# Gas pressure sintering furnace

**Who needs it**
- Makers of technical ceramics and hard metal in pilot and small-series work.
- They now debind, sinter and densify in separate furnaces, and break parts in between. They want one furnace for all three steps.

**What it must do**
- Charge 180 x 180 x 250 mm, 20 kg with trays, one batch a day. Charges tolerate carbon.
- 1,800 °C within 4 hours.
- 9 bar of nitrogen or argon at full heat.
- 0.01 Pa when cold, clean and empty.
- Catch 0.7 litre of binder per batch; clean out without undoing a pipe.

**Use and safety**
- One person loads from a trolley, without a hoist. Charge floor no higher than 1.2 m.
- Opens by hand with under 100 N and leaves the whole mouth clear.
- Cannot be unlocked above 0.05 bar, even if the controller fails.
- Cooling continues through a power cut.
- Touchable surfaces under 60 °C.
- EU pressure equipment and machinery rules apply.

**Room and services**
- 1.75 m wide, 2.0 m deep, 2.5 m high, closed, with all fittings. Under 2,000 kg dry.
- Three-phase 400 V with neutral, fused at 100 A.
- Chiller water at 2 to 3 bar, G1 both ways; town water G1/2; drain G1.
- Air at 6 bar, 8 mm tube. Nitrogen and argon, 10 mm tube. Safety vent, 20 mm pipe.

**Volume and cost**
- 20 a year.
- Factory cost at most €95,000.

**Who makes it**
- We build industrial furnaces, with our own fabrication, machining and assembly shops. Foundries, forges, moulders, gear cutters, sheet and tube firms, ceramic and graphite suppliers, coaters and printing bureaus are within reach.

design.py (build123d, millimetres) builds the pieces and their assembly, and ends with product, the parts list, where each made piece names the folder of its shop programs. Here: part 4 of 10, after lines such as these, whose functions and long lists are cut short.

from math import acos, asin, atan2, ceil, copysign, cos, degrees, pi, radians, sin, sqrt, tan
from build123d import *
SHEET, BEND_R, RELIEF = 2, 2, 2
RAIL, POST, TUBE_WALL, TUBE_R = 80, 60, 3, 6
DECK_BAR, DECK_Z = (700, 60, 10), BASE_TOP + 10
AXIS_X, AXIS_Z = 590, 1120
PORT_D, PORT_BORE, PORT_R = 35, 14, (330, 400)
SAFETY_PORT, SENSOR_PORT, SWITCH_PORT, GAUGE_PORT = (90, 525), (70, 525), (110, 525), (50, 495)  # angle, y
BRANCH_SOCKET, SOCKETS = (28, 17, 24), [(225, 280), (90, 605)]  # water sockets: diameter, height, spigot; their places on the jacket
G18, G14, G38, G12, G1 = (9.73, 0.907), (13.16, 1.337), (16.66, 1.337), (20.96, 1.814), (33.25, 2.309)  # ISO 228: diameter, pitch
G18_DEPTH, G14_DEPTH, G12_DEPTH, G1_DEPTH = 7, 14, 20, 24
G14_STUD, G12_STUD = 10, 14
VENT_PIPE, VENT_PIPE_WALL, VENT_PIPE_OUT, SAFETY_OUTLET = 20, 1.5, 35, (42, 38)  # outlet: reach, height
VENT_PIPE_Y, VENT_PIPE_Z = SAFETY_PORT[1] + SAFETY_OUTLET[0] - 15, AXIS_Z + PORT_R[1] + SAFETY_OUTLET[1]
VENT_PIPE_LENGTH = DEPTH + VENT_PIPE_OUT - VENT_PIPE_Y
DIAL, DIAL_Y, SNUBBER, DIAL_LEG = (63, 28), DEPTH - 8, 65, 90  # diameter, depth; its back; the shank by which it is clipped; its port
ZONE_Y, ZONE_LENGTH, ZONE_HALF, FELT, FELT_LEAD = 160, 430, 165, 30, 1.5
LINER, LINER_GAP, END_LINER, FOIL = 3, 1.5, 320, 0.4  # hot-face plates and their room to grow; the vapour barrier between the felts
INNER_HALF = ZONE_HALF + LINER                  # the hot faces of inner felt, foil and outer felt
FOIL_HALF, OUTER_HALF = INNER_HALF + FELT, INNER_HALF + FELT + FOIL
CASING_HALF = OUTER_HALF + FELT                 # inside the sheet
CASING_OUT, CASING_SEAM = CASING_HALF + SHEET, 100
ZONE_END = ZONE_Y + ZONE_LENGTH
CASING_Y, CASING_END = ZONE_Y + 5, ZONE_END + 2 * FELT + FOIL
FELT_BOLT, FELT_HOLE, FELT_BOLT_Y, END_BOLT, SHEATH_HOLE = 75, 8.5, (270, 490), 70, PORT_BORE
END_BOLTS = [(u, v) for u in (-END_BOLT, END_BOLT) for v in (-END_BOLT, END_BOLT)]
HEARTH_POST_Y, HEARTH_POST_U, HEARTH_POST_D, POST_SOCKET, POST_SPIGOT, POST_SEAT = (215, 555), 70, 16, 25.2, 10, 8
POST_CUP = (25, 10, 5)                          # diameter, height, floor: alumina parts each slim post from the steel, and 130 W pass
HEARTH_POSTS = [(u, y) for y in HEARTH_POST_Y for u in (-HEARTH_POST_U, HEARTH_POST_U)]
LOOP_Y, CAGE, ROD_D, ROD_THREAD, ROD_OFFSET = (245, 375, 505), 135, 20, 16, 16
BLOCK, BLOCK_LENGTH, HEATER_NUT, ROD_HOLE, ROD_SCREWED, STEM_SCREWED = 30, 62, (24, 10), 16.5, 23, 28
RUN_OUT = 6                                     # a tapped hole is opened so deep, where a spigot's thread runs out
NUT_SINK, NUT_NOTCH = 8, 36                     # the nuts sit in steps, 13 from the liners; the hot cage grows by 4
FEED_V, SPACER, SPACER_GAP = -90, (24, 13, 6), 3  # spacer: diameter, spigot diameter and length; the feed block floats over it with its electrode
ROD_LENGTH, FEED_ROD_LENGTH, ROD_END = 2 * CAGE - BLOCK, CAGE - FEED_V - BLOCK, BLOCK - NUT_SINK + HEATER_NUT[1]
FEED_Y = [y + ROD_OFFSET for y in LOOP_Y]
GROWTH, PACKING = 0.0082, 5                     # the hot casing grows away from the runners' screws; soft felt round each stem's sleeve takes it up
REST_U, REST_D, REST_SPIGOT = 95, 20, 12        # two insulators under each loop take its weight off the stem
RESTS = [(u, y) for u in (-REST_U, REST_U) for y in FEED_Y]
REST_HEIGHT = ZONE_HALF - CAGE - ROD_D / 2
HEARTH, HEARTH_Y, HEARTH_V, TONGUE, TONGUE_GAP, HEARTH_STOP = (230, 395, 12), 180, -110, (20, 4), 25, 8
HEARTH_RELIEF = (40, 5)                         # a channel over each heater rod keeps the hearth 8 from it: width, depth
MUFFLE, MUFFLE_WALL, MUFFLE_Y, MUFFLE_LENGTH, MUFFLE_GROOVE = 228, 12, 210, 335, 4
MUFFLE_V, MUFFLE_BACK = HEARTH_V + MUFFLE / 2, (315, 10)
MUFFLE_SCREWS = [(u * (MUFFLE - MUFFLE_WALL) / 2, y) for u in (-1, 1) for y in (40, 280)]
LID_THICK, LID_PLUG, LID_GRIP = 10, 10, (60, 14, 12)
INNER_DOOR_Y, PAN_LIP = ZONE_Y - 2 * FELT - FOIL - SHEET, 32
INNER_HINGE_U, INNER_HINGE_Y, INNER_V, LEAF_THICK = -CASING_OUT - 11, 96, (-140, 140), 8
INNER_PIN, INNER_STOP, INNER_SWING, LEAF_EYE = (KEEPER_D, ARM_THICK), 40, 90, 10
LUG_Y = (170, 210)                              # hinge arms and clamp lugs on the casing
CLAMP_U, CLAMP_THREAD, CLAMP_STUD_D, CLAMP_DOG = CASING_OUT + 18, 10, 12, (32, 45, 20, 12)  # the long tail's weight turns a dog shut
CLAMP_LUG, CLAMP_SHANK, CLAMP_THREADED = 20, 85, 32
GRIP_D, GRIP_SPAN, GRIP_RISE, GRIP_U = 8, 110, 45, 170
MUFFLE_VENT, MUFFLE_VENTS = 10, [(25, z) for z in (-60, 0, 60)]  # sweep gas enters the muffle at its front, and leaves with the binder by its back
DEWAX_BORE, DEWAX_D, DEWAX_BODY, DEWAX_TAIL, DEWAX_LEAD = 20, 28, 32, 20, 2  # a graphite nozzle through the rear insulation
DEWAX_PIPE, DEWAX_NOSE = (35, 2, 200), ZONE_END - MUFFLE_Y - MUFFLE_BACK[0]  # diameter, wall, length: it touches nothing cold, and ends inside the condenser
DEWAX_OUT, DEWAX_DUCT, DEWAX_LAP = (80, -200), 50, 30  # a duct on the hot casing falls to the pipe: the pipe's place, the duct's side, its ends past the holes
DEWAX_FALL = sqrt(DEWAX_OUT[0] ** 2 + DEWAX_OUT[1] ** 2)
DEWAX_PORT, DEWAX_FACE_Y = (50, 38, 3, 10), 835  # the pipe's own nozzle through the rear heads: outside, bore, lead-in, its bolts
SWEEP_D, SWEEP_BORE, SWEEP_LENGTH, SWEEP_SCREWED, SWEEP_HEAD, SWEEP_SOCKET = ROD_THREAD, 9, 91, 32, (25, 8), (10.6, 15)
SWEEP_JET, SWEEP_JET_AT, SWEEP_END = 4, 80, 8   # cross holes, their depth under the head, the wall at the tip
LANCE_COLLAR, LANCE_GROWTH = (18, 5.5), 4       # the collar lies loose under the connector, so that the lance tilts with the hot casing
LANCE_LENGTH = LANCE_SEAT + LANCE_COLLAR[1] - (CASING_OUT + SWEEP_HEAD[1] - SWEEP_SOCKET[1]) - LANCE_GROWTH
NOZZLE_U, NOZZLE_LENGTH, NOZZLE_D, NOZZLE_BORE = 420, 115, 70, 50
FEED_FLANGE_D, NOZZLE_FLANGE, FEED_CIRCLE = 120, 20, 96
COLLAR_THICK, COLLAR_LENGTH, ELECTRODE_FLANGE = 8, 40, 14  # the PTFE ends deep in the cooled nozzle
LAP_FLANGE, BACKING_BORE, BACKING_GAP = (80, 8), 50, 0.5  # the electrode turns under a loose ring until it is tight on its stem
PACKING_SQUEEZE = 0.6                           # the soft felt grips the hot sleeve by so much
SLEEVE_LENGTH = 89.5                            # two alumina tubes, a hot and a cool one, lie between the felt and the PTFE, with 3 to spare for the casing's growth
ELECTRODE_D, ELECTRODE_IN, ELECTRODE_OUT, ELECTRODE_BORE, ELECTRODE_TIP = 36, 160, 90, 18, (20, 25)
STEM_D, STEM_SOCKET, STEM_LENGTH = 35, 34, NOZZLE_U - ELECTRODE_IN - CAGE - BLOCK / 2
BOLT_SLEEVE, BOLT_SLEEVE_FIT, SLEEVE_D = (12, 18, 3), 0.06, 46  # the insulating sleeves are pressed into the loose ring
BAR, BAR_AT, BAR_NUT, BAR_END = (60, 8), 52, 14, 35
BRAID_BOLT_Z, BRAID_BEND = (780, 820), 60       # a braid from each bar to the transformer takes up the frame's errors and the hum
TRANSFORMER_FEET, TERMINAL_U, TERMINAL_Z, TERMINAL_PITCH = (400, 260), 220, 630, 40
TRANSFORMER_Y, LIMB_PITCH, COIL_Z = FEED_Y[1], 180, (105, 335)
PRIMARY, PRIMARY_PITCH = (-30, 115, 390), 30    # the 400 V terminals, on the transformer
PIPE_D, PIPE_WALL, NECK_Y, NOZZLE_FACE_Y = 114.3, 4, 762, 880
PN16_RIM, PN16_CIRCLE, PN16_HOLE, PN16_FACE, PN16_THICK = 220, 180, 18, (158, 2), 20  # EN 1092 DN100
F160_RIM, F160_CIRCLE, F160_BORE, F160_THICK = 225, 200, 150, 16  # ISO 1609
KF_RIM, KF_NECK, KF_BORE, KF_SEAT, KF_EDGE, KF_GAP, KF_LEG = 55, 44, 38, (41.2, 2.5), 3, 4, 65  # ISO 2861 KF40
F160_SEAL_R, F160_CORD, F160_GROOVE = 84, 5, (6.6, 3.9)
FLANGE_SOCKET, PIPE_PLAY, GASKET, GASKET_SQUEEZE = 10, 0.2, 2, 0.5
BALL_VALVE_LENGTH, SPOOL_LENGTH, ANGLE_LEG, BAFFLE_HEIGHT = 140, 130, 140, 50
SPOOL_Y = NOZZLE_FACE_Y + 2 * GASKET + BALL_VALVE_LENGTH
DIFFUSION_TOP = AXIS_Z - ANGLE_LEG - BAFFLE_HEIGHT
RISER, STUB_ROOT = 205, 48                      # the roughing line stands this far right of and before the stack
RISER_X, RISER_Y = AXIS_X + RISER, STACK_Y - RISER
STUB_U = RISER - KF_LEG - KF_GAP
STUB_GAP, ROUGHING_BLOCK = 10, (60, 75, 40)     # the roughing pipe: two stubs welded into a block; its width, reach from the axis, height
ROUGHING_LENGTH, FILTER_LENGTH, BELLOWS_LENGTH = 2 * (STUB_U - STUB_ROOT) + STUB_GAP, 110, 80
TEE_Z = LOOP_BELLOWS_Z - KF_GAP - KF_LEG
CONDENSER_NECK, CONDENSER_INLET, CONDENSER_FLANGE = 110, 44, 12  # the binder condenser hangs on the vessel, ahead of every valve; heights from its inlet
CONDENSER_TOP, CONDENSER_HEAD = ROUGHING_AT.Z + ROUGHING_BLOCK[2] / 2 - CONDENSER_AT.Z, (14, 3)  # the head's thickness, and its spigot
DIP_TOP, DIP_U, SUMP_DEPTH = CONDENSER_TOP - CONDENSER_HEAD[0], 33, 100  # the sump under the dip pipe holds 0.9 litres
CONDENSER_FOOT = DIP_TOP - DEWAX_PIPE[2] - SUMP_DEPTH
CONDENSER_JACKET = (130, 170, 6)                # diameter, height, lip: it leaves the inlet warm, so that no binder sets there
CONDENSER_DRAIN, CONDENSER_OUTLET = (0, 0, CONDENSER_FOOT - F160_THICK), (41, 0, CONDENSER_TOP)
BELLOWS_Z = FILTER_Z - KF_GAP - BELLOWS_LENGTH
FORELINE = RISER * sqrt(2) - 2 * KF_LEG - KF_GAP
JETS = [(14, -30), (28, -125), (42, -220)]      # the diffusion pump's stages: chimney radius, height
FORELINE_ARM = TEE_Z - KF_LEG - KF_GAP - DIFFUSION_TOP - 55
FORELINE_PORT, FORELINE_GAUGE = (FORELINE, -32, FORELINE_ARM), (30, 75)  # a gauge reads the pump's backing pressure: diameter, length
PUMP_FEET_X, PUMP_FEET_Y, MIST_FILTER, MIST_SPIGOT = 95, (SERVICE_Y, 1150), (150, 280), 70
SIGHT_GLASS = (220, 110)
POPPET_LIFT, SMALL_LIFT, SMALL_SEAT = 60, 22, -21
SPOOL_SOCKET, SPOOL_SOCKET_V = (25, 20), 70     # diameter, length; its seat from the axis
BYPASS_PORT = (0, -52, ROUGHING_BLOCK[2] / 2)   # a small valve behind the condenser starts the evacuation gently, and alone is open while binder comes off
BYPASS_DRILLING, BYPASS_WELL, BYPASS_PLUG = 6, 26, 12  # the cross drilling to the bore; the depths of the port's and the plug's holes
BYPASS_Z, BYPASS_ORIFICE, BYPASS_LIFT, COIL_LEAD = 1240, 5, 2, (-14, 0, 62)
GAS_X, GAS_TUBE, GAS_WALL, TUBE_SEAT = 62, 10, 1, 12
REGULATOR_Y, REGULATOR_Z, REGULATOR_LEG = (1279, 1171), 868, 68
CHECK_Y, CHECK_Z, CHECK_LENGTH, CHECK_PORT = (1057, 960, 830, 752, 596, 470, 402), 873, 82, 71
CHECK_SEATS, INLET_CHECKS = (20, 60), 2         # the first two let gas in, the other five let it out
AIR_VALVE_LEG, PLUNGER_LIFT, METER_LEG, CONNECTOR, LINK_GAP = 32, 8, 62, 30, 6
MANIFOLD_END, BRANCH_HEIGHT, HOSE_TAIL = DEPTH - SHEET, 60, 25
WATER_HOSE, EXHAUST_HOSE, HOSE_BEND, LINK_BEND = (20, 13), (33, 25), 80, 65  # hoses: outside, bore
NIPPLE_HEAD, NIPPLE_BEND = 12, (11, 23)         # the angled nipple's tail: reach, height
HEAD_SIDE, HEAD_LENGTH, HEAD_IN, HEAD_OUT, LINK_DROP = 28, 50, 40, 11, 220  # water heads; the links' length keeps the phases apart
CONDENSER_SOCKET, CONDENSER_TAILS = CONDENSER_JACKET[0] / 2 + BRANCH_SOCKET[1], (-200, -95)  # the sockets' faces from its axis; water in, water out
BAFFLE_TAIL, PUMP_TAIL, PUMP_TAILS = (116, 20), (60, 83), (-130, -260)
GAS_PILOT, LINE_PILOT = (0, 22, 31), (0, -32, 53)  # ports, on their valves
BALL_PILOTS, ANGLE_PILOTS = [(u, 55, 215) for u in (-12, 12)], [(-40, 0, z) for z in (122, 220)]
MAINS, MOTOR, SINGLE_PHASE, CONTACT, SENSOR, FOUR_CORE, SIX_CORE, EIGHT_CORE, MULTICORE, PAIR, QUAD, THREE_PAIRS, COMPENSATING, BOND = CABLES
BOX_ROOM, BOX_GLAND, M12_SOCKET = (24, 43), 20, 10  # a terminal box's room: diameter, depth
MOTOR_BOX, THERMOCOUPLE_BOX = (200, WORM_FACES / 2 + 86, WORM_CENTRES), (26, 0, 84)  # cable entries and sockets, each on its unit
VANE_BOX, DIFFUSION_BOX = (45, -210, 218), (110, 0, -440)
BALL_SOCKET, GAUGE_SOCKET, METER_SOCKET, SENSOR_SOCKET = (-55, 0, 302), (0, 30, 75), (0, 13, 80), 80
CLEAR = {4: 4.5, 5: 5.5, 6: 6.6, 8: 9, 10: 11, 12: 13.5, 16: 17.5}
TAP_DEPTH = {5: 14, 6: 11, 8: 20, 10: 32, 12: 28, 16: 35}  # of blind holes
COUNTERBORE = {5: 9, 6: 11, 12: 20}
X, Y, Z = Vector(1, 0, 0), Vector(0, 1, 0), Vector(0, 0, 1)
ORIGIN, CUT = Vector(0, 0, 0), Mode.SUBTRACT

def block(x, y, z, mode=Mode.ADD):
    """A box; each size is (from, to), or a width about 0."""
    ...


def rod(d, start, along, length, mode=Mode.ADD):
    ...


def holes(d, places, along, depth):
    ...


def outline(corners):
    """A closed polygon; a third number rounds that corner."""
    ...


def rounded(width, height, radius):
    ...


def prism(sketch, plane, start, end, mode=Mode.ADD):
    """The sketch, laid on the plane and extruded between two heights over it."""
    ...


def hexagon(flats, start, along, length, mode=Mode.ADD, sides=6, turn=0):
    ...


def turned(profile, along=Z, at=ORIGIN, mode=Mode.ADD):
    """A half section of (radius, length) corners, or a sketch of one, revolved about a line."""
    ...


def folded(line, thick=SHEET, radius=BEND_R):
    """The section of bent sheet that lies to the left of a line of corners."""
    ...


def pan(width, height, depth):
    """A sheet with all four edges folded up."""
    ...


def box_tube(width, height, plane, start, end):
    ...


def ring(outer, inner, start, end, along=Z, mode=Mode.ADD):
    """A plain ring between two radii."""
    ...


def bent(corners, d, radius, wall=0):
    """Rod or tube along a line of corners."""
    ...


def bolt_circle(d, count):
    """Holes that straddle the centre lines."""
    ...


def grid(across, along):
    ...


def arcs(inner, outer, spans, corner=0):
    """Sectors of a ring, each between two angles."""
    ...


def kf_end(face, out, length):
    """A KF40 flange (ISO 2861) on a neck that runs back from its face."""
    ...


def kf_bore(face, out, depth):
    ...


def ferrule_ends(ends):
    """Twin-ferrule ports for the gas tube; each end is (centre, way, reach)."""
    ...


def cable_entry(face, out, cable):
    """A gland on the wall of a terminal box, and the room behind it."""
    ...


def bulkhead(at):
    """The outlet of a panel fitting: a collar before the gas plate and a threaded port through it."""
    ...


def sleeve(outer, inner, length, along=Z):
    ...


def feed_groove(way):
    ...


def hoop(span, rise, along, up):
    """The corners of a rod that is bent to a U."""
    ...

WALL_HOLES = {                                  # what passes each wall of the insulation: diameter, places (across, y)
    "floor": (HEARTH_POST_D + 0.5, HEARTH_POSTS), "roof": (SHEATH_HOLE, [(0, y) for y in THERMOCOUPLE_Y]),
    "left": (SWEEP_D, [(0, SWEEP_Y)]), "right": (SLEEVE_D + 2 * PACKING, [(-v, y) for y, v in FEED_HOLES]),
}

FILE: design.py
def zone_wall(half, thick, *openings, gap=0, eased=False):
    """A wall of one layer, with its hot face on z = 0; it stands back all round by the gap."""
    with BuildPart() as part:
        block(2 * (half - gap), (gap, ZONE_LENGTH - gap), (0, thick))
        if eased:
            chamfer(part.edges().filter_by(Axis.Y).group_by(Axis.Z)[-1], BEND_R)
        for d, places in ((FELT_HOLE, [(0, y) for y in FELT_BOLT_Y]), *openings):
            holes(d, [(u, y - ZONE_Y, 0) for u, y in places], Z, thick)
    return part.part


def make_floor_liner():
    return zone_wall(INNER_HALF, LINER, WALL_HOLES["floor"], (REST_SPIGOT + 0.2, RESTS), gap=LINER_GAP)


def make_roof_liner():
    return zone_wall(INNER_HALF, LINER, WALL_HOLES["roof"], gap=LINER_GAP)


def make_left_liner():
    return zone_wall(ZONE_HALF, LINER, WALL_HOLES["left"], gap=LINER_GAP)


def make_right_liner():
    return zone_wall(ZONE_HALF, LINER, (SLEEVE_D + 2, WALL_HOLES["right"][1]), gap=LINER_GAP)


def make_inner_floor_felt():
    return zone_wall(FOIL_HALF, FELT, WALL_HOLES["floor"])


def make_inner_roof_felt():
    return zone_wall(FOIL_HALF, FELT, WALL_HOLES["roof"])


def make_inner_left_felt():
    return zone_wall(INNER_HALF, FELT, WALL_HOLES["left"])


def make_inner_right_felt():
    """Its holes are smaller than the stems' sleeves, whose packing ends against it."""
    return zone_wall(INNER_HALF, FELT, (SLEEVE_D - 2, WALL_HOLES["right"][1]))


def make_floor_foil():
    return zone_wall(OUTER_HALF, FOIL, WALL_HOLES["floor"])


def make_roof_foil():
    return zone_wall(OUTER_HALF, FOIL, WALL_HOLES["roof"])


def make_left_foil():
    return zone_wall(FOIL_HALF, FOIL, WALL_HOLES["left"])


def make_right_foil():
    return zone_wall(FOIL_HALF, FOIL, WALL_HOLES["right"])


def make_outer_floor_felt():
    return zone_wall(CASING_HALF, FELT, WALL_HOLES["floor"], eased=True)


def make_outer_roof_felt():
    return zone_wall(CASING_HALF, FELT, WALL_HOLES["roof"], eased=True)


def make_outer_left_felt():
    return zone_wall(OUTER_HALF, FELT, WALL_HOLES["left"])


def make_outer_right_felt():
    return zone_wall(OUTER_HALF, FELT, WALL_HOLES["right"])


def end_wall(side, thick, lead=0, outlet=0):
    """A layer of the hot zone's back, and of the inner door."""
    with BuildPart() as part:
        prism(rounded(side, side, BEND_R), Plane.XY, 0, thick)
        if lead:
            chamfer(part.edges().group_by(Axis.Z)[0], lead)
        holes(FELT_HOLE, END_BOLTS, Z, thick)
        if outlet:
            rod(outlet, ORIGIN, Z, thick, CUT)
    return part.part


def make_end_liner():
    return end_wall(END_LINER, LINER)


def make_end_felt():
    return end_wall(2 * CASING_HALF, FELT, FELT_LEAD)


def make_end_foil():
    return end_wall(2 * (CASING_HALF - FELT_LEAD), FOIL)


def make_rear_liner():
    return end_wall(END_LINER, LINER, outlet=DEWAX_D + 0.5)


def make_rear_felt():
    return end_wall(2 * CASING_HALF, FELT, FELT_LEAD, DEWAX_BODY)


def make_rear_foil():
    return end_wall(2 * (CASING_HALF - FELT_LEAD), FOIL, outlet=DEWAX_BODY)


def make_dewax_nozzle():
    """Its body lies between the rear liner and the casing; the muffle slides over its nose."""
    body = CASING_END - ZONE_END
    with BuildPart() as part:
        rod(DEWAX_D, Z * -DEWAX_NOSE, Z, DEWAX_NOSE + body + DEWAX_TAIL)
        chamfer(part.edges().sort_by(Axis.Z)[0], DEWAX_LEAD)
        rod(DEWAX_BODY, ORIGIN, Z, body)
        rod(DEWAX_BORE, Z * -DEWAX_NOSE, Z, DEWAX_NOSE + body + DEWAX_TAIL, CUT)
    return part.part


def make_dewax_pipe():
    d, wall_thick, length = DEWAX_PIPE
    return sleeve(d, d - 2 * wall_thick, length)


def make_dewax_duct():
    """The nozzle enters from -x at the origin; the pipe leaves along +x at the lower end."""
    with BuildPart() as part:
        box_tube(DEWAX_DUCT, DEWAX_DUCT, Plane.XY, -DEWAX_LAP, DEWAX_FALL + DEWAX_LAP)
        rod(DEWAX_D + 2, ORIGIN, -X, DEWAX_DUCT, CUT)
        rod(DEWAX_PIPE[0], Z * DEWAX_FALL, X, DEWAX_DUCT, CUT)
    return part.part


def make_dewax_cap():
    with BuildPart() as part:
        prism(rounded(DEWAX_DUCT - TUBE_WALL, DEWAX_DUCT - TUBE_WALL, TUBE_R - TUBE_WALL / 2), Plane.XY, 0, SHEET)
    return part.part


def make_felt_bolt():
    with BuildPart() as part:
        rod(28, ORIGIN, Z, 4)
        hexagon(13, ORIGIN, Z, 9)
        rod(8, ORIGIN, -Z, FELT_BOLT)
    return part.part


def heater_rod(length, first):
    """Shouldered at both ends; the first spigot is so long, the second passes a block and takes a nut."""
    with BuildPart() as part:
        rod(ROD_D, ORIGIN, Z, length)
        rod(ROD_THREAD, (0, 0, -first), Z, first + length + ROD_END)
    return part.part


def make_heater_rod():
    return heater_rod(ROD_LENGTH, ROD_END)


def make_feed_rod():
    return heater_rod(FEED_ROD_LENGTH, ROD_SCREWED)


def make_corner_block():
    with BuildPart() as part:
        block(BLOCK, BLOCK_LENGTH, BLOCK)
        block(BLOCK, (-BLOCK_LENGTH, 0), (-BLOCK, NUT_SINK - BLOCK / 2), CUT)
        block((-BLOCK, NUT_SINK - BLOCK / 2), (0, BLOCK_LENGTH), BLOCK, CUT)
        rod(ROD_HOLE, (0, -ROD_OFFSET, -BLOCK / 2), Z, BLOCK, CUT)
        rod(ROD_HOLE, (-BLOCK / 2, ROD_OFFSET, 0), X, BLOCK, CUT)
    return part.part


def make_mirrored_corner_block():
    other_hand = make_corner_block()
    with BuildPart() as part:
        mirror(other_hand, Plane.XY)
    return part.part


def make_feed_block():
    with BuildPart() as part:
        block(BLOCK, BLOCK_LENGTH, BLOCK)
        rod(ROD_THREAD, (0, -ROD_OFFSET, -BLOCK / 2), Z, BLOCK, CUT)
        rod(ROD_THREAD, (-BLOCK / 2, ROD_OFFSET, 0), X, BLOCK, CUT)
        rod(ROD_HOLE, (0, -ROD_OFFSET, BLOCK / 2), -Z, RUN_OUT, CUT)
        rod(ROD_HOLE, (BLOCK / 2, ROD_OFFSET, 0), -X, RUN_OUT, CUT)
    return part.part


def make_star_bar():
    """Joins the ends of the three heater loops."""
    loops = [y - LOOP_Y[1] for y in LOOP_Y]
    with BuildPart() as part:
        block(BLOCK, LOOP_Y[-1] - LOOP_Y[0] + BLOCK_LENGTH, BLOCK)
        for y in loops:
            block((BLOCK / 2 - NUT_SINK, BLOCK), (y + ROD_OFFSET - NUT_NOTCH / 2, y + ROD_OFFSET + NUT_NOTCH / 2), BLOCK, CUT)
        holes(ROD_HOLE, [(-BLOCK / 2, y + ROD_OFFSET, 0) for y in loops], X, BLOCK)
        holes(SPACER[1] + 0.5, [(0, y - ROD_OFFSET, BLOCK / 2) for y in loops], -Z, SPACER[2] + 1)
    return part.part


def make_heater_spacer():
    d, spigot, seat = SPACER
    with BuildPart() as part:
        rod(d, ORIGIN, Z, CAGE + FEED_V - BLOCK - SPACER_GAP)
        rod(spigot, ORIGIN, -Z, seat)
    return part.part


def make_heater_rest():
    with BuildPart() as part:
        rod(REST_D, ORIGIN, Z, REST_HEIGHT)
        rod(REST_SPIGOT, ORIGIN, -Z, LINER)
    return part.part


def make_heater_nut():
    return make_nut(ROD_THREAD, *HEATER_NUT)


def make_heater_stem():
    with BuildPart() as part:
        rod(STEM_D, ORIGIN, Z, STEM_LENGTH)
        rod(ROD_THREAD, ORIGIN, -Z, STEM_SCREWED)
        rod(ELECTRODE_TIP[0], (0, 0, STEM_LENGTH), -Z, STEM_SOCKET, CUT)
        rod(ELECTRODE_TIP[0] + 0.5, (0, 0, STEM_LENGTH), -Z, RUN_OUT, CUT)
    return part.part


def make_sleeve_packing():
    """Soft felt, packed tight round the hot sleeve and folded over its end."""
    cushion = NOZZLE_U - COLLAR_LENGTH - 2 * SLEEVE_LENGTH - OUTER_HALF
    with BuildPart() as part:
        ring(SLEEVE_D / 2 + PACKING, SLEEVE_D / 2 - 2, 0, FELT)
        rod(SLEEVE_D - PACKING_SQUEEZE, Z * cushion, Z, FELT, CUT)
    return part.part


def make_hearth_post():
    length = HEARTH_V - HEARTH[2] + CASING_OUT + POST_SEAT - POST_CUP[2]
    with BuildPart() as part:
        rod(HEARTH_POST_D, ORIGIN, Z, length)
        rod(POST_SPIGOT - 0.1, (0, 0, length), Z, POST_SEAT - 1)
    return part.part


def make_post_cup():
    d, height, floor = POST_CUP
    with BuildPart() as part:
        rod(d, ORIGIN, Z, height)
        rod(HEARTH_POST_D + 0.2, Z * floor, Z, height, CUT)
    return part.part


def make_hearth():
    """A tongue guides the muffle to the stop at the back."""
    width, length, thick = HEARTH
    stop = MUFFLE_Y + MUFFLE_LENGTH - HEARTH_Y
    with BuildPart() as part:
        block(width, (0, length), (-thick, 0))
        block(TONGUE[0] - 0.4, (0, stop - TONGUE_GAP), (0, TONGUE[1] - 0.5))
        block(width, (stop, length), (0, HEARTH_STOP))
        for y in FEED_Y:
            block(width, tuple(y - HEARTH_Y + s * HEARTH_RELIEF[0] / 2 for s in (-1, 1)), (-thick, HEARTH_RELIEF[1] - thick), CUT)
        holes(POST_SPIGOT, [(u, y - HEARTH_Y, -thick) for u, y in HEARTH_POSTS], Z, POST_SEAT)
    return part.part


def make_muffle_deck():
    """Floor and roof of the muffle, with the outer face on z = 0."""
    back, thick = MUFFLE_BACK
    with BuildPart() as part:
        block(MUFFLE, (0, MUFFLE_LENGTH), (0, MUFFLE_WALL))
        block(TONGUE[0], (0, MUFFLE_LENGTH), (0, TONGUE[1]), CUT)
        block(MUFFLE, (back, back + thick), (MUFFLE_WALL - MUFFLE_GROOVE, MUFFLE_WALL), CUT)
        holes(CLEAR[5], MUFFLE_SCREWS, Z, MUFFLE_WALL)
        holes(COUNTERBORE[5], MUFFLE_SCREWS, Z, MUFFLE_WALL / 2)
    return part.part


def make_muffle_side():
    height = MUFFLE - 2 * MUFFLE_WALL
    with BuildPart() as part:
        block(MUFFLE_WALL, (0, MUFFLE_LENGTH), height)
        for way in (Z, -Z):
            holes(5, [Y * y - way * (height / 2) for u, y in MUFFLE_SCREWS if u > 0], way, TAP_DEPTH[5])
        holes(MUFFLE_VENT, [(-MUFFLE_WALL / 2, y, z) for y, z in MUFFLE_VENTS], X, MUFFLE_WALL)
    return part.part


def make_muffle_back():
    inside = MUFFLE - 2 * MUFFLE_WALL
    with BuildPart() as part:
        block(inside - 0.2, (0.1, MUFFLE_BACK[1]), (0, inside + 2 * MUFFLE_GROOVE - 0.2))
        rod(DEWAX_D + 2, Z * (MUFFLE_GROOVE - MUFFLE_WALL - HEARTH_V), Y, MUFFLE_BACK[1], CUT)
    return part.part


def make_muffle_lid():
    plug = MUFFLE - 2 * MUFFLE_WALL - 0.2
    with BuildPart() as part:
        block(MUFFLE - 10, (-LID_THICK, 0), MUFFLE - 10)
        block(plug, (0, LID_PLUG), plug)
        block(LID_GRIP[0], (-LID_THICK - LID_GRIP[2], 0), LID_GRIP[1])
    return part.part


def make_sweep_nozzle():
    """Leads the gas through the insulation, and spreads it between the heater rods; a nut draws its head onto the casing."""
    head, thick = SWEEP_HEAD
    with BuildPart() as part:
        rod(head, ORIGIN, Z, thick)
        rod(SWEEP_D, ORIGIN, -Z, SWEEP_LENGTH)
        rod(SWEEP_BORE, Z * thick, -Z, thick + SWEEP_LENGTH - SWEEP_END, CUT)
        rod(SWEEP_SOCKET[0], Z * thick, -Z, SWEEP_SOCKET[1], CUT)
        for way in (X, Y):
            rod(SWEEP_JET, way * (-SWEEP_D / 2) - Z * SWEEP_JET_AT, way, SWEEP_D, CUT)
    return part.part


def make_sweep_lance():
    """From the feed port to the nozzle, in whose socket it is free to grow."""
    return sleeve(GAS_TUBE, GAS_TUBE - 2 * GAS_WALL, LANCE_LENGTH)


def make_lance_collar():
    return sleeve(LANCE_COLLAR[0], GAS_TUBE + 0.1, LANCE_COLLAR[1])


def make_inner_door_pan():
    with BuildPart() as part:
        pan(2 * CASING_OUT, 2 * CASING_OUT, PAN_LIP)
        holes(CLEAR[8], END_BOLTS, Z, SHEET)
    return part.part


def make_inner_hinge_arm():
    """Welded to the casing; its origin is on the hinge's axis."""
    wall = -CASING_OUT - INNER_HINGE_U
    front, back = (y - INNER_HINGE_Y for y in LUG_Y)
    with BuildPart() as part:
        prism(outline([(-2 * LEAF_EYE, -LEAF_EYE, 8), (wall - 2, -LEAF_EYE, 8), (wall - 2, front - 4), (wall, front), (wall, back), (-2 * LEAF_EYE, back, 8)]), Plane.XY, -LEAF_THICK, 0)
        holes(INNER_PIN[0], [(0, 0, 0), (0, INNER_STOP, 0)], -Z, LEAF_THICK)
    return part.part


def make_inner_hinge_leaf():
    """Welded to the pan; its tail meets the stop pin when the door stands open."""
    wall, tail, pin = -CASING_OUT - INNER_HINGE_U, INNER_STOP + 6, INNER_PIN[0] / 2
    with BuildPart() as part:
        prism(outline([(-tail, -pin - LEAF_EYE), (wall, -pin - LEAF_EYE, 8), (wall, PAN_LIP - 4), (-LEAF_EYE, PAN_LIP - 4, 8), (-LEAF_EYE, -pin, 4), (-tail, -pin)]), Plane.XY, 0, LEAF_THICK)
        rod(INNER_PIN[0] + 0.2, ORIGIN, Z, LEAF_THICK, CUT)
    return part.part


def make_clamp_lug():
    reach = CLAMP_U - CASING_OUT
    with BuildPart() as part:
        block((-reach, CLAMP_STUD_D), (0, CLAMP_LUG), 2 * CLAMP_STUD_D)
        rod(CLAMP_STUD_D, ORIGIN, Y, CLAMP_LUG, CUT)
    return part.part


def make_clamp_stud():
    with BuildPart() as part:
        rod(CLAMP_STUD_D, ORIGIN, Z, CLAMP_SHANK)
        rod(CLAMP_THREAD, (0, 0, CLAMP_SHANK), Z, CLAMP_THREADED)
    return part.part


def make_clamp_dog():
    nose, tail, width, thick = CLAMP_DOG
    with BuildPart() as part:
        prism(rounded(nose + tail, width, 6), Plane(((tail - nose) / 2, 0, 0)), 0, thick)
        rod(CLAMP_THREAD, ORIGIN, Z, thick, CUT)
    return part.part


def make_inner_door_grip():
    with BuildPart() as part:
        bent(hoop(GRIP_SPAN, GRIP_RISE, Z, -Y), GRIP_D, 2 * GRIP_D)
    return part.part


# ======== Power feedthroughs and transformer

def make_electrode():
    with BuildPart() as part:
        rod(ELECTRODE_D, (0, 0, -ELECTRODE_IN), Z, ELECTRODE_IN + ELECTRODE_OUT)
        rod(ELECTRODE_TIP[0], (0, 0, -ELECTRODE_IN), -Z, ELECTRODE_TIP[1])
        rod(ELECTRODE_BORE, (0, 0, ELECTRODE_OUT), -Z, ELECTRODE_IN + ELECTRODE_OUT - 15, CUT)
        rod(G12[0], (0, 0, ELECTRODE_OUT), -Z, G12_DEPTH, CUT)  # ISO 228 G1/2
    return part.part


def make_electrode_flange():
    with BuildPart() as part:
        ring(LAP_FLANGE[0] / 2, ELECTRODE_D / 2 + 0.05, 0, LAP_FLANGE[1])
        feed_groove(Z)
    return part.part


def make_backing_ring():
    """Clamps the electrode's flange at any angle."""
    with BuildPart() as part:
        ring(FEED_FLANGE_D / 2, BACKING_BORE / 2, BACKING_GAP, ELECTRODE_FLANGE)
        rod(LAP_FLANGE[0] + 0.5, ORIGIN, Z, LAP_FLANGE[1], CUT)
        holes(BOLT_SLEEVE[0], bolt_circle(FEED_CIRCLE, 4), Z, ELECTRODE_FLANGE)
    return part.part


def make_electrode_collar():
    with BuildPart() as part:
        rod(FEED_FLANGE_D, ORIGIN, Z, COLLAR_THICK)
        rod(NOZZLE_BORE - 0.2, ORIGIN, -Z, COLLAR_LENGTH)
        rod(ELECTRODE_D + 0.2, (0, 0, COLLAR_THICK), -Z, COLLAR_LENGTH + COLLAR_THICK, CUT)
        holes(CLEAR[8], bolt_circle(FEED_CIRCLE, 4), Z, COLLAR_THICK)
    return part.part


def make_bolt_sleeve():
    d, head, thick = BOLT_SLEEVE
    with BuildPart() as part:
        rod(head, ORIGIN, Z, thick)
        rod(d + BOLT_SLEEVE_FIT, ORIGIN, -Z, ELECTRODE_FLANGE - BACKING_GAP)
        rod(CLEAR[8], (0, 0, thick), -Z, ELECTRODE_FLANGE + thick, CUT)
    return part.part


def hose_tail(at, way, root=0):
    """A barbed spigot for 13 mm hose, bored from root behind its foot."""
    rod(13, Vector(at) - way * root, way, HOSE_TAIL + root)
    rod(9, Vector(at) - way * root, way, HOSE_TAIL + root, CUT)


def make_water_head():
    """Feeds water down a dip tube to the electrode's tip, and takes it back round the tube."""
    dip = ELECTRODE_IN + ELECTRODE_OUT - 30
    with BuildPart() as part:
        block(HEAD_SIDE, HEAD_SIDE, (0, HEAD_LENGTH))
        rod(G12[0], ORIGIN, -Z, 12)
        rod(16, (0, 0, -12), Z, 32, CUT)
        rod(10, (0, 0, 24), -Z, dip + 24)
        hose_tail((-HEAD_SIDE / 2, 0, HEAD_IN), -X, HEAD_SIDE / 2)
        hose_tail((-HEAD_SIDE / 2, 0, HEAD_OUT), -X, 8.5)
        rod(8, (0, 0, -dip), Z, dip + HEAD_IN + 4, CUT)
    return part.part


def make_bus_bar():
    """From the electrode's axis down to the braid."""
    width, thick = BAR
    drops = [z - AXIS_Z - FEED_V for z in BRAID_BOLT_Z]
    with BuildPart() as part:
        block((0, thick), width, (drops[0] - TERMINAL_PITCH / 2, BAR_END))
        rod(ELECTRODE_D + 1, ORIGIN, X, thick, CUT)
        holes(CLEAR[8], [(0, s * width / 4, drop) for s in (-1, 1) for drop in drops], X, thick)
    return part.part


def make_copper_braid():
    """From the transformer's terminal on z = 0 up to the back of the bar on x = 0."""
    width, thick = BAR
    rises, terminal = [z - TERMINAL_Z for z in BRAID_BOLT_Z], TERMINAL_U - NOZZLE_U - BAR_AT
    with BuildPart() as part:
        prism(folded([(terminal - TERMINAL_PITCH, 0), (0, 0), (0, rises[1] + TERMINAL_PITCH / 2)], thick, BRAID_BEND), Plane.XZ, -width / 2, width / 2)
        holes(CLEAR[12], [(terminal + s * TERMINAL_PITCH / 2, 0, 0) for s in (-1, 1)], Z, thick)
        holes(CLEAR[8], [(0, s * width / 4, rise) for s in (-1, 1) for rise in rises], -X, thick)
    return part.part


def make_transformer_core():
    """Three limbs, their clamps and feet, and the low-voltage terminal board."""
    top, across, along = TERMINAL_Z - DECK_Z, *TRANSFORMER_FEET
    with BuildPart() as part:
        block(2 * LIMB_PITCH + 100, 120, (8, 430))
        for s in (-1, 1):
            block((s * 50, s * (LIMB_PITCH - 50)), 120, COIL_Z, CUT)
            block((s * across / 2 - 30, s * across / 2 + 30), along + 40, (0, 8))
        for z in ((8, COIL_Z[0]), (COIL_Z[1], 430)):
            block(2 * LIMB_PITCH + 160, 150, z)
        block((TERMINAL_U - 50, TERMINAL_U + 50), 340, (430, top - 20))
        for y in FEED_Y:
            block((TERMINAL_U - 40, TERMINAL_U + 40), (y - TRANSFORMER_Y - 30, y - TRANSFORMER_Y + 30), (top - 20, top))
        block((PRIMARY[0] - 70, PRIMARY[0] + 70), (0, PRIMARY[1]), (PRIMARY[2] - 30, PRIMARY[2] + 30))
        holes(12, [Vector(PRIMARY) + X * ((k - 1.5) * PRIMARY_PITCH) for k in range(4)], -Y, 3)
        holes(12, [(TERMINAL_U + s * TERMINAL_PITCH / 2, y - TRANSFORMER_Y, top) for y in FEED_Y for s in (-1, 1)], -Z, 20)
        holes(CLEAR[12], grid(across, along), Z, 8)
    return part.part


def make_transformer_coil():
    with BuildPart() as part:
        prism(rounded(LIMB_PITCH - 8, 200, 40), Plane.XY, *COIL_Z)
        block(100, 120, COIL_Z, CUT)
    return part.part


def port_plug(flats=27):
    """A G1/2 spigot under a hexagon, with its seat on z = 0."""
    rod(G12[0], ORIGIN, -Z, G12_STUD)
    hexagon(flats, ORIGIN, Z, 12)


def make_thermocouple():
    with BuildPart() as part:
        port_plug()
        rod(8, ORIGIN, -Z, PORT_R[1] - CAGE + ROD_D / 2)
        turned([(0, 12), (8, 12), (8, 60), (28, 68), (28, 108, 10), (0, 108)])
        cable_entry(THERMOCOUPLE_BOX, X, COMPENSATING)
    return part.part


def make_safety_valve():
    reach, rise = SAFETY_OUTLET
    with BuildPart() as part:
        port_plug(32)
        turned([(0, 12), (22, 12), (22, 60), (16, 68), (16, 130), (10, 134), (10, 150), (0, 150)])
        rod(27, Z * rise, X, reach)
        hexagon(30, (reach, 0, rise), -X, 15)
        rod(VENT_PIPE - 2 * VENT_PIPE_WALL, Z * rise, X, reach, CUT)
        rod(VENT_PIPE, (VENT_PIPE_Y - SAFETY_PORT[1], 0, rise), X, reach, CUT)
        rod(10, (0, 0, -14), Z, 36, CUT)
    return part.part


def make_relief_pipe():
    """Leads what the safety valve blows off out of the cabinet, to the site's vent line."""
    return sleeve(VENT_PIPE, VENT_PIPE - 2 * VENT_PIPE_WALL, VENT_PIPE_LENGTH, Y)


def make_pressure_sensor():
    with BuildPart() as part:
        port_plug()
        turned([(0, 12), (13, 12), (13, 65), (6, 68), (6, SENSOR_SOCKET), (0, SENSOR_SOCKET)])
    return part.part


def make_pressure_switch():
    """A diaphragm opens its four contacts over 0.03 bar."""
    with BuildPart() as part:
        port_plug()
        turned([(0, 12), (13, 12), (13, 18), (22, 22), (22, 68, 3), (6, 68), (6, SENSOR_SOCKET), (0, SENSOR_SOCKET)])
    return part.part


def make_compound_gauge():
    """Its port is in the middle of its back, which is on z = 0."""
    d, depth = DIAL
    with BuildPart() as part:
        turned([(0, 0), (d / 2, 0, 2), (d / 2, depth), (d / 2 - 3, depth), (d / 2 - 4, depth - 2), (0, depth - 2)])
        rod(VENT_PIPE, ORIGIN, -Z, SNUBBER)
        ferrule_ends([(ORIGIN, -Z, DIAL_LEG)])
    return part.part


def make_hose_nipple():
    with BuildPart() as part:
        port_plug(24)
        hose_tail(Z * NIPPLE_HEAD, Z, NIPPLE_HEAD + 14)
    return part.part


def make_angled_nipple():
    reach, rise = NIPPLE_BEND
    with BuildPart() as part:
        port_plug(24)
        block(2 * reach, 20, (NIPPLE_HEAD, rise + 10))
        hose_tail((reach, 0, rise), X, reach)
        rod(11, Z * -14, Z, rise + 19, CUT)
    return part.part


# ======== Vacuum system

def make_flange_gasket():
    """A steel-cored ring that centres between the bolts; its bead is squeezed."""
    with BuildPart() as part:
        ring((PN16_CIRCLE - 16) / 2 - 0.05, 115 / 2, 0, GASKET, Y)
        ring(64, 60, -GASKET_SQUEEZE / 2, GASKET + GASKET_SQUEEZE / 2, Y)
    return part.part


def make_isolation_valve():
    """Wafer ball valve DN100 PN16 along y, under its air actuator and switch box."""
    half = BALL_VALVE_LENGTH / 2
    with BuildPart() as part:
        rod(PN16_RIM, (0, -half, 0), Y, BALL_VALVE_LENGTH)
        rod(70, ORIGIN, Z, 160)
        prism(rounded(110, 120, 25), Plane.YZ.shift_origin((0, 0, 215)), -135, 135)
        block(110, 80, (275, 330))
        rod(12, BALL_SOCKET, -X, M12_SOCKET)
        rod(100, (0, -half, 0), Y, BALL_VALVE_LENGTH, CUT)
        Sphere(76.1, mode=CUT)
        rod(24.1, ORIGIN, Z, 330, CUT)
        holes(G18[0], BALL_PILOTS, -Y, G18_DEPTH)
        for way in (Y, -Y):
            holes(16, [Vector(u, 0, v) - way * half for u, v in bolt_circle(PN16_CIRCLE, 8)], way, 24)
    return part.part


def make_isolation_ball():
    with BuildPart() as part:
        Sphere(76)
        rod(24, ORIGIN, Z, 331)
        block(50, 24, (330.5, 350))
        rod(100, (-76, 0, 0), X, 152, CUT)
    return part.part


def make_spool_pipe():
    start = PN16_THICK - FLANGE_SOCKET
    with BuildPart() as part:
        ring(PIPE_D / 2, PIPE_D / 2 - PIPE_WALL, start, SPOOL_LENGTH - F160_THICK + FLANGE_SOCKET, Y)
        for d, way in ((KF_NECK, X), (KF_NECK, -X), (SPOOL_SOCKET[0], -Z)):
            rod(d, Y * (RISER_Y - SPOOL_Y), way, PIPE_D, CUT)
    return part.part


def make_spool_flange():
    """ISO 1609 F160, reduced to the spool's pipe."""
    with BuildPart() as part:
        ring(F160_RIM / 2, PIPE_D / 2 - PIPE_WALL, -F160_THICK, 0)
        rod(PIPE_D, (0, 0, -F160_THICK), Z, FLANGE_SOCKET, CUT)
        holes(CLEAR[10], bolt_circle(F160_CIRCLE, 8), -Z, F160_THICK)
    return part.part


def make_spool_stub():
    with BuildPart() as part:
        kf_end(ORIGIN, Z, STUB_U - STUB_ROOT)
        kf_bore(ORIGIN, Z, STUB_U - STUB_ROOT)
    return part.part


def make_spool_socket():
    return sleeve(SPOOL_SOCKET[0], G14[0], SPOOL_SOCKET[1])  # ISO 228 G1/4


def make_spool_relief_valve():
    """Keeps pressure off the pumps and the gauge, should the isolation valve leak."""
    with BuildPart() as part:
        rod(G14[0], ORIGIN, -Z, 10)
        hexagon(19, ORIGIN, Z, 8)
        turned([(0, 8), (9, 8), (9, 38), (6, 41), (6, 46), (0, 46)])
        rod(8, Z * -10, Z, 20, CUT)
        rod(7, (-9, 0, 17), X, 18, CUT)
    return part.part

def make_bypass_valve():
    """Direct-acting; the gas comes from +x, over the seat, so that the vessel's pressure keeps it shut."""
    with BuildPart() as part:
        block(28, 28, 28)
        prism(rounded(40, 32, 6), Plane.XY, 14, 54)
        hexagon(14, Z * 54, Z, 6)
        rod(9, COIL_LEAD, -Z, 8)
        ferrule_ends([(ORIGIN, -X, AIR_VALVE_LEG), (X * 8, X, AIR_VALVE_LEG - 8)])
        rod(BYPASS_ORIFICE, Z * -2, Z, 8, CUT)
        rod(5, X * 8.5, Z, 6, CUT)
        rod(23, Z * 6, Z, 5, CUT)
        rod(10.1, Z * 6, Z, 32 + BYPASS_LIFT, CUT)
    return part.part


def make_bypass_plunger():
    with BuildPart() as part:
        turned([(0, 6), (3, 6), (5, 9), (5, 38), (0, 38)])
    return part.part


def f160_groove(face, inward):
    width, depth = F160_GROOVE
    turned([(F160_SEAL_R + s * width / 2, h) for s, h in ((-1, 0), (1, 0), (1, depth), (-1, depth))], inward, face, CUT)


def make_high_vacuum_valve():
    """Right-angle valve F160: one port faces -y, the seat's port faces down, the cylinder stands on top."""
    with BuildPart() as part:
        turned([(0, -105), (100, -105), (100, 110), (40, 110), (40, 230), (0, 230)])
        for way in (Y, Z):
            rod(F160_BORE + 10, -way * ANGLE_LEG, way, ANGLE_LEG)
            rod(F160_RIM, -way * ANGLE_LEG, way, F160_THICK)
        rod(190, (0, 0, -100), Z, 195, CUT)
        for way in (Y, Z):
            rod(F160_BORE, -way * ANGLE_LEG, way, ANGLE_LEG, CUT)
        f160_groove(-Y * ANGLE_LEG, Y)
        rod(20.1, ORIGIN, Z, 130, CUT)
        rod(63, (0, 0, 130), Z, POPPET_LIFT + 20, CUT)
        holes(G18[0], ANGLE_PILOTS, X, G18_DEPTH)
        holes(10, [(u, -ANGLE_LEG, v) for u, v in bolt_circle(F160_CIRCLE, 8)], Y, F160_THICK)
        holes(10, [(u, v, -ANGLE_LEG) for u, v in bolt_circle(F160_CIRCLE, 8)], Z, F160_THICK)
    return part.part


def make_high_vacuum_poppet():
    with BuildPart() as part:
        turned([(0, -100), (85, -100), (85, -88), (10, -88), (10, 130), (31.45, 130), (31.45, 150), (0, 150)])
    return part.part


def make_cold_baffle():
    """The water goes once round its rim; both tails point along -x."""
    reach, aside = BAFFLE_TAIL
    with BuildPart() as part:
        ring(F160_RIM / 2, F160_BORE / 2, 0, BAFFLE_HEIGHT)
        rod(110, (0, 0, 20), Z, 10)
        block(F160_BORE + 10, 12, (20, 30))
        block((-reach, -F160_CIRCLE / 2), 2 * aside + 22, (14, BAFFLE_HEIGHT - 14))
        for s in (-1, 1):
            hose_tail((-reach, s * aside, BAFFLE_HEIGHT / 2), -X, 34)
        prism(arcs(80, 90, [(-172, 172)]), Plane.XY, 15, BAFFLE_HEIGHT - 15, CUT)
        f160_groove(Z * BAFFLE_HEIGHT, -Z)
        holes(CLEAR[10], bolt_circle(F160_CIRCLE, 8), Z, BAFFLE_HEIGHT)
    return part.part


def make_diffusion_pump():
    """Hangs from its F160 flange on z = 0; the jet stack stands in the boiler, the foreline rises on the +x side."""
    outlet = Vector(FORELINE, 0, TEE_Z - KF_LEG - KF_GAP - DIFFUSION_TOP)
    arm, height, tail = FORELINE_ARM, -DIFFUSION_BOX[2], -(X + Y).normalized()
    with BuildPart() as part:
        turned([(0, 0), (F160_RIM / 2, 0), (F160_RIM / 2, -F160_THICK), (78, -F160_THICK), (78, -110), (90, -110), (90, -280), (78, -280), (78, -380), (90, -380), (90, -height), (0, -height)])
        rod(KF_NECK - 3, (0, 0, arm), X, FORELINE)
        kf_end(outlet, Z, 82)
        rod(22, FORELINE_PORT, Y, 20)
        block((80, 135), 70, (-height, -385))
        cable_entry(DIFFUSION_BOX, -Z, SINGLE_PHASE)
        for z in PUMP_TAILS:
            hose_tail(tail * PUMP_TAIL[0] + tail.cross(Z) * PUMP_TAIL[1] + Z * z, tail, PUMP_TAIL[0])
        ring(87, 79, PUMP_TAILS[1] - 8, PUMP_TAILS[0] + 8, mode=CUT)
        rod(F160_BORE, ORIGIN, -Z, 390, CUT)
        turned([(0, -30), *(corner for r, z in JETS for corner in ((r + 8, z - 18), (r, z - 14), (r, z - 80))), (50, -340), (50, -390), (0, -390)])
        rod(KF_BORE - 3, (0, 0, arm), X, FORELINE, CUT)
        kf_bore(outlet, Z, 78)
        rod(G14[0], FORELINE_PORT, Y, 20, CUT)
        f160_groove(ORIGIN, -Z)
        holes(CLEAR[10], bolt_circle(F160_CIRCLE, 8), -Z, F160_THICK)
    return part.part


def make_line_valve():
    """Right-angle valve KF40: one port faces +x, the seat's port faces down."""
    with BuildPart() as part:
        prism(rounded(64, 64, 8), Plane.XY, -32, 115)
        for way in (X, -Z):
            kf_end(way * KF_LEG, way, KF_LEG - 25)
        rod(54, Z * SMALL_SEAT, Z, 50, CUT)
        for way in (X, -Z):
            kf_bore(way * KF_LEG, way, KF_LEG)
        rod(10.1, ORIGIN, Z, 60, CUT)
        rod(40, (0, 0, 60), Z, SMALL_LIFT + 10, CUT)
        rod(G18[0], LINE_PILOT, Y, G18_DEPTH, CUT)
    return part.part


def make_line_poppet():
    with BuildPart() as part:
        turned([(0, SMALL_SEAT), (22, SMALL_SEAT), (22, SMALL_SEAT + 6), (5, SMALL_SEAT + 6), (5, 60), (19.95, 60), (19.95, 70), (0, 70)])
    return part.part


def kf_pot(length, profile):
    """An in-line body between two KF40 flanges, standing on z = 0."""
    turned([(0, profile[0][1]), *profile, (0, profile[-1][1])])
    for face, out in ((ORIGIN, -Z), (Z * length, Z)):
        kf_end(face, out, profile[0][1] + 1)
    for face, out in ((ORIGIN, -Z), (Z * length, Z)):
        kf_bore(face, out, length / 2)


def make_condenser_shell():
    """The vapour enters along +y, passes down the cooled wall and leaves by the dip pipe; what runs off stays in the sump."""
    with BuildPart() as part:
        ring(PIPE_D / 2, PIPE_D / 2 - PIPE_WALL, CONDENSER_FOOT + F160_THICK - FLANGE_SOCKET, DIP_TOP + CONDENSER_HEAD[1])
        rod(DEWAX_PORT[0], ORIGIN, -Y, PIPE_D, CUT)
    return part.part


def make_condenser_neck():
    length = CONDENSER_NECK - STUB_ROOT
    with BuildPart() as part:
        rod(DEWAX_PORT[0], ORIGIN, Z, length)
        rod(FEED_FLANGE_D, ORIGIN, Z, CONDENSER_FLANGE)
        rod(CONDENSER_INLET, ORIGIN, Z, length, CUT)
        holes(CLEAR[DEWAX_PORT[3]], bolt_circle(FEED_CIRCLE, 4), Z, CONDENSER_FLANGE)
    return part.part


def make_condenser_head():
    thick, spigot = CONDENSER_HEAD
    with BuildPart() as part:
        rod(PIPE_D, ORIGIN, -Z, thick - spigot)
        rod(PIPE_D - 2 * PIPE_WALL - PIPE_PLAY, ORIGIN, -Z, thick)
        rod(G14[0], X * CONDENSER_OUTLET[0], -Z, thick, CUT)  # ISO 228 G1/4
    return part.part


def make_condenser_jacket():
    """It stands on the shell's flange, and its lip is welded round the shell."""
    d, height, lip_thick = CONDENSER_JACKET
    with BuildPart() as part:
        ring(d / 2, (PIPE_D + PIPE_PLAY) / 2, 0, height)
        rod(d - 2 * TUBE_WALL, ORIGIN, Z, height - lip_thick, CUT)
        holes(BRANCH_SOCKET[2], [Z * (z - CONDENSER_FOOT - F160_THICK) for z in CONDENSER_TAILS], -X, d)
    return part.part


def make_condenser_lid():
    """ISO 1609 F160 blank, with the drain; it drops off for cleaning, and no line need be undone."""
    groove, deep = F160_GROOVE
    with BuildPart() as part:
        rod(F160_RIM, ORIGIN, -Z, F160_THICK)
        ring(F160_SEAL_R + groove / 2, F160_SEAL_R - groove / 2, -deep, 0, mode=CUT)
        holes(10, bolt_circle(F160_CIRCLE, 8), -Z, F160_THICK)
        rod(G12[0], ORIGIN, -Z, F160_THICK, CUT)  # ISO 228 G1/2
    return part.part


def make_roughing_block():
    """Two sockets take the roughing pipe's stubs; a plugged drilling brings in the bypass."""
    width, reach, height = ROUGHING_BLOCK
    with BuildPart() as part:
        block(width, (-reach, width / 2), height)
        rod(KF_BORE, Z * (-height / 2), Z, height, CUT)
        for way in (Z, -Z):
            rod(KF_NECK, way * (STUB_GAP / 2), way, height, CUT)
        rod(G14[0], BYPASS_PORT, -Z, BYPASS_WELL, CUT)  # ISO 228 G1/4
        rod(G18[0], Y * -reach, Y, BYPASS_PLUG, CUT)
        rod(BYPASS_DRILLING, Y * -reach, Y, reach, CUT)
    return part.part


def make_dust_filter():
    with BuildPart() as part:
        kf_pot(FILTER_LENGTH, [(55, 22, 8), (55, FILTER_LENGTH - 22, 8)])
        rod(100, (0, 0, 28), Z, FILTER_LENGTH - 56, CUT)
    return part.part


def make_pump_bellows():
    folds = [(r, 20 + 8 * k + z) for k in range(5) for r, z in ((22.5, 0), (27, 3), (27, 5))]
    with BuildPart() as part:
        kf_pot(BELLOWS_LENGTH, folds + [(22.5, BELLOWS_LENGTH - 20)])
    return part.part


def make_foreline_tee():
    with BuildPart() as part:
        block(48, 48, 48)
        for way in (Z, -Z, X):
            kf_end(way * KF_LEG, way, KF_LEG - 20)
        rod(KF_BORE + 4, (0, 0, -22), Z, 44, CUT)
        for way in (Z, -Z, X):
            kf_bore(way * KF_LEG, way, KF_LEG - 5)
    return part.part


def make_vacuum_gauge():
    with BuildPart() as part:
        kf_end(ORIGIN, -Z, 30)
        prism(rounded(60, 60, 12), Plane.XY, 28, 110)
        rod(12, GAUGE_SOCKET, Y, M12_SOCKET)
        kf_bore(ORIGIN, -Z, 25)
    return part.part


def make_foreline_gauge():
    d, length = FORELINE_GAUGE
    with BuildPart() as part:
        rod(G14[0], ORIGIN, -Z, G14_STUD)
        hexagon(19, ORIGIN, Z, 10)
        turned([(0, 10), (d / 2, 10), (d / 2, length - M12_SOCKET, 2), (6, length - M12_SOCKET), (6, length), (0, length)])
    return part.part


def make_centring_ring():
    with BuildPart() as part:
        ring(20.5, KF_BORE / 2, -4, 4)
        ring(22, KF_BORE / 2, -KF_GAP / 2, KF_GAP / 2)
        Torus(23.5, 2.5)
    return part.part


def make_clamp_jaw(side):
    """Half of a hinged KF40 clamp; one half carries the wing nut."""
    inner, rim = KF_NECK / 2 + 1, KF_RIM / 2
    flank = lambda r: KF_GAP / 2 + KF_EDGE + (rim - r) * tan(radians(15))
    with BuildPart() as part:
        turned([(inner, -9), (35, -9), (35, 9), (inner, 9), (inner, flank(inner)), (rim + 1, flank(rim + 1)), (rim + 1, -flank(rim + 1)), (inner, -flank(inner))])
        block((32, 50), 22, 14)
        rod(14, (43, 11, 0), Y, 16)
        block(100, (0, -side * 40), 18, CUT)
    return part.part


def make_vane_pump():
    """Two-stage, direct-coupled; it stands on z = 0 under its inlet, with the motor toward -y."""
    inlet = Z * (BELLOWS_Z - KF_GAP - DECK_Z)
    feet = [y - RISER_Y for y in PUMP_FEET_Y]
    with BuildPart() as part:
        block(2 * PUMP_FEET_X + 30, (feet[0] - 25, feet[1] + 25), (0, 8))
        block(110, (feet[0], feet[1]), (8, 60))
        turned([(0, 45), (62, 45), (62, 100), (78, 105), (78, 350, 15), (0, 350)], -Y, Z * 120)
        block(2 * VANE_BOX[0], (VANE_BOX[1] - 50, VANE_BOX[1] + 50), (190, 240))
        cable_entry(VANE_BOX, X, MOTOR)
        block(140, 100, (30, 235))
        prism(rounded(150, 190, 25), Plane.XZ.shift_origin(Z * 125), -220, -50)
        turned([(0, 215), (20, 215), (20, 235), (42, 235), (42, 315, 8), (0, 315)], Z, Y * MIST_FILTER[0])
        rod(EXHAUST_HOSE[1], (0, *MIST_FILTER), Y, MIST_SPIGOT)
        rod(EXHAUST_HOSE[1] - 4, (0, *MIST_FILTER), Y, MIST_SPIGOT, CUT)
        rod(30, (0, *SIGHT_GLASS), Y, 4)
        kf_end(inlet, Z, 55)
        kf_bore(inlet, Z, 70)
        holes(CLEAR[8], [(s * PUMP_FEET_X, y, 0) for s in (-1, 1) for y in feet], Z, 8)
    return part.part


# ======== Gas panel; fittings have their origin on the tubes' plane, and face -x

def make_gas_regulator():
    body, front, dial, rise, chamber = 57, -17, 70, 67, 14
    with BuildPart() as part:
        rod(body, (front, 0, 0), X, 38)
        turned([(0, 0), (12, 0), (12, 46), (7, 48), (7, 54, 3), (0, 54)], -X, X * front)
        hexagon(22, (front - 40, 0, 0), -X, 7)
        hexagon(14, ORIGIN, Z, rise - dial / 2 + 3)
        turned([(0, 2), (dial / 2 - 4, 2), (dial / 2 - 3, 0), (dial / 2, 0), (dial / 2, 33), (0, 33)], X, (front + 1, 0, rise))
        hexagon(17, (0, 0, -body / 2 - 2), -Z, 8)
        bulkhead(ORIGIN)
        ferrule_ends([(ORIGIN, -Z, REGULATOR_LEG)])
        rod(chamber, -X * (chamber / 2), X, chamber, CUT)
    return part.part


def check_valve(seat):
    """The poppet's seat lies so high in the body, at the end where the gas comes in."""
    flats, end, bore = 27, 20, 8
    with BuildPart() as part:
        rod(26, ORIGIN, Z, CHECK_LENGTH)
        for z in (0, CHECK_LENGTH - end):
            hexagon(flats, (0, 0, z), Z, end)
        bulkhead(Z * CHECK_PORT)
        rod(bore, ORIGIN, Z, CHECK_PORT + 5, CUT)
        rod(GAS_TUBE, ORIGIN, Z, TUBE_SEAT, CUT)
        onward, length = Z * copysign(1, sum(CHECK_SEATS) / 2 - seat), CHECK_SEATS[1] - CHECK_SEATS[0]
        turned([(0, 0), (bore / 2, 0), (bore, bore / 2), (bore, length), (0, length)], onward, Z * seat, CUT)
    return part.part


def make_check_valve():
    """Passes argon from the tube below to the bulkhead port."""
    return check_valve(CHECK_SEATS[0])


def make_outlet_check_valve():
    """Passes the vessel's gas from the bulkhead port to the tube below, and keeps air out under vacuum."""
    return check_valve(CHECK_SEATS[1])
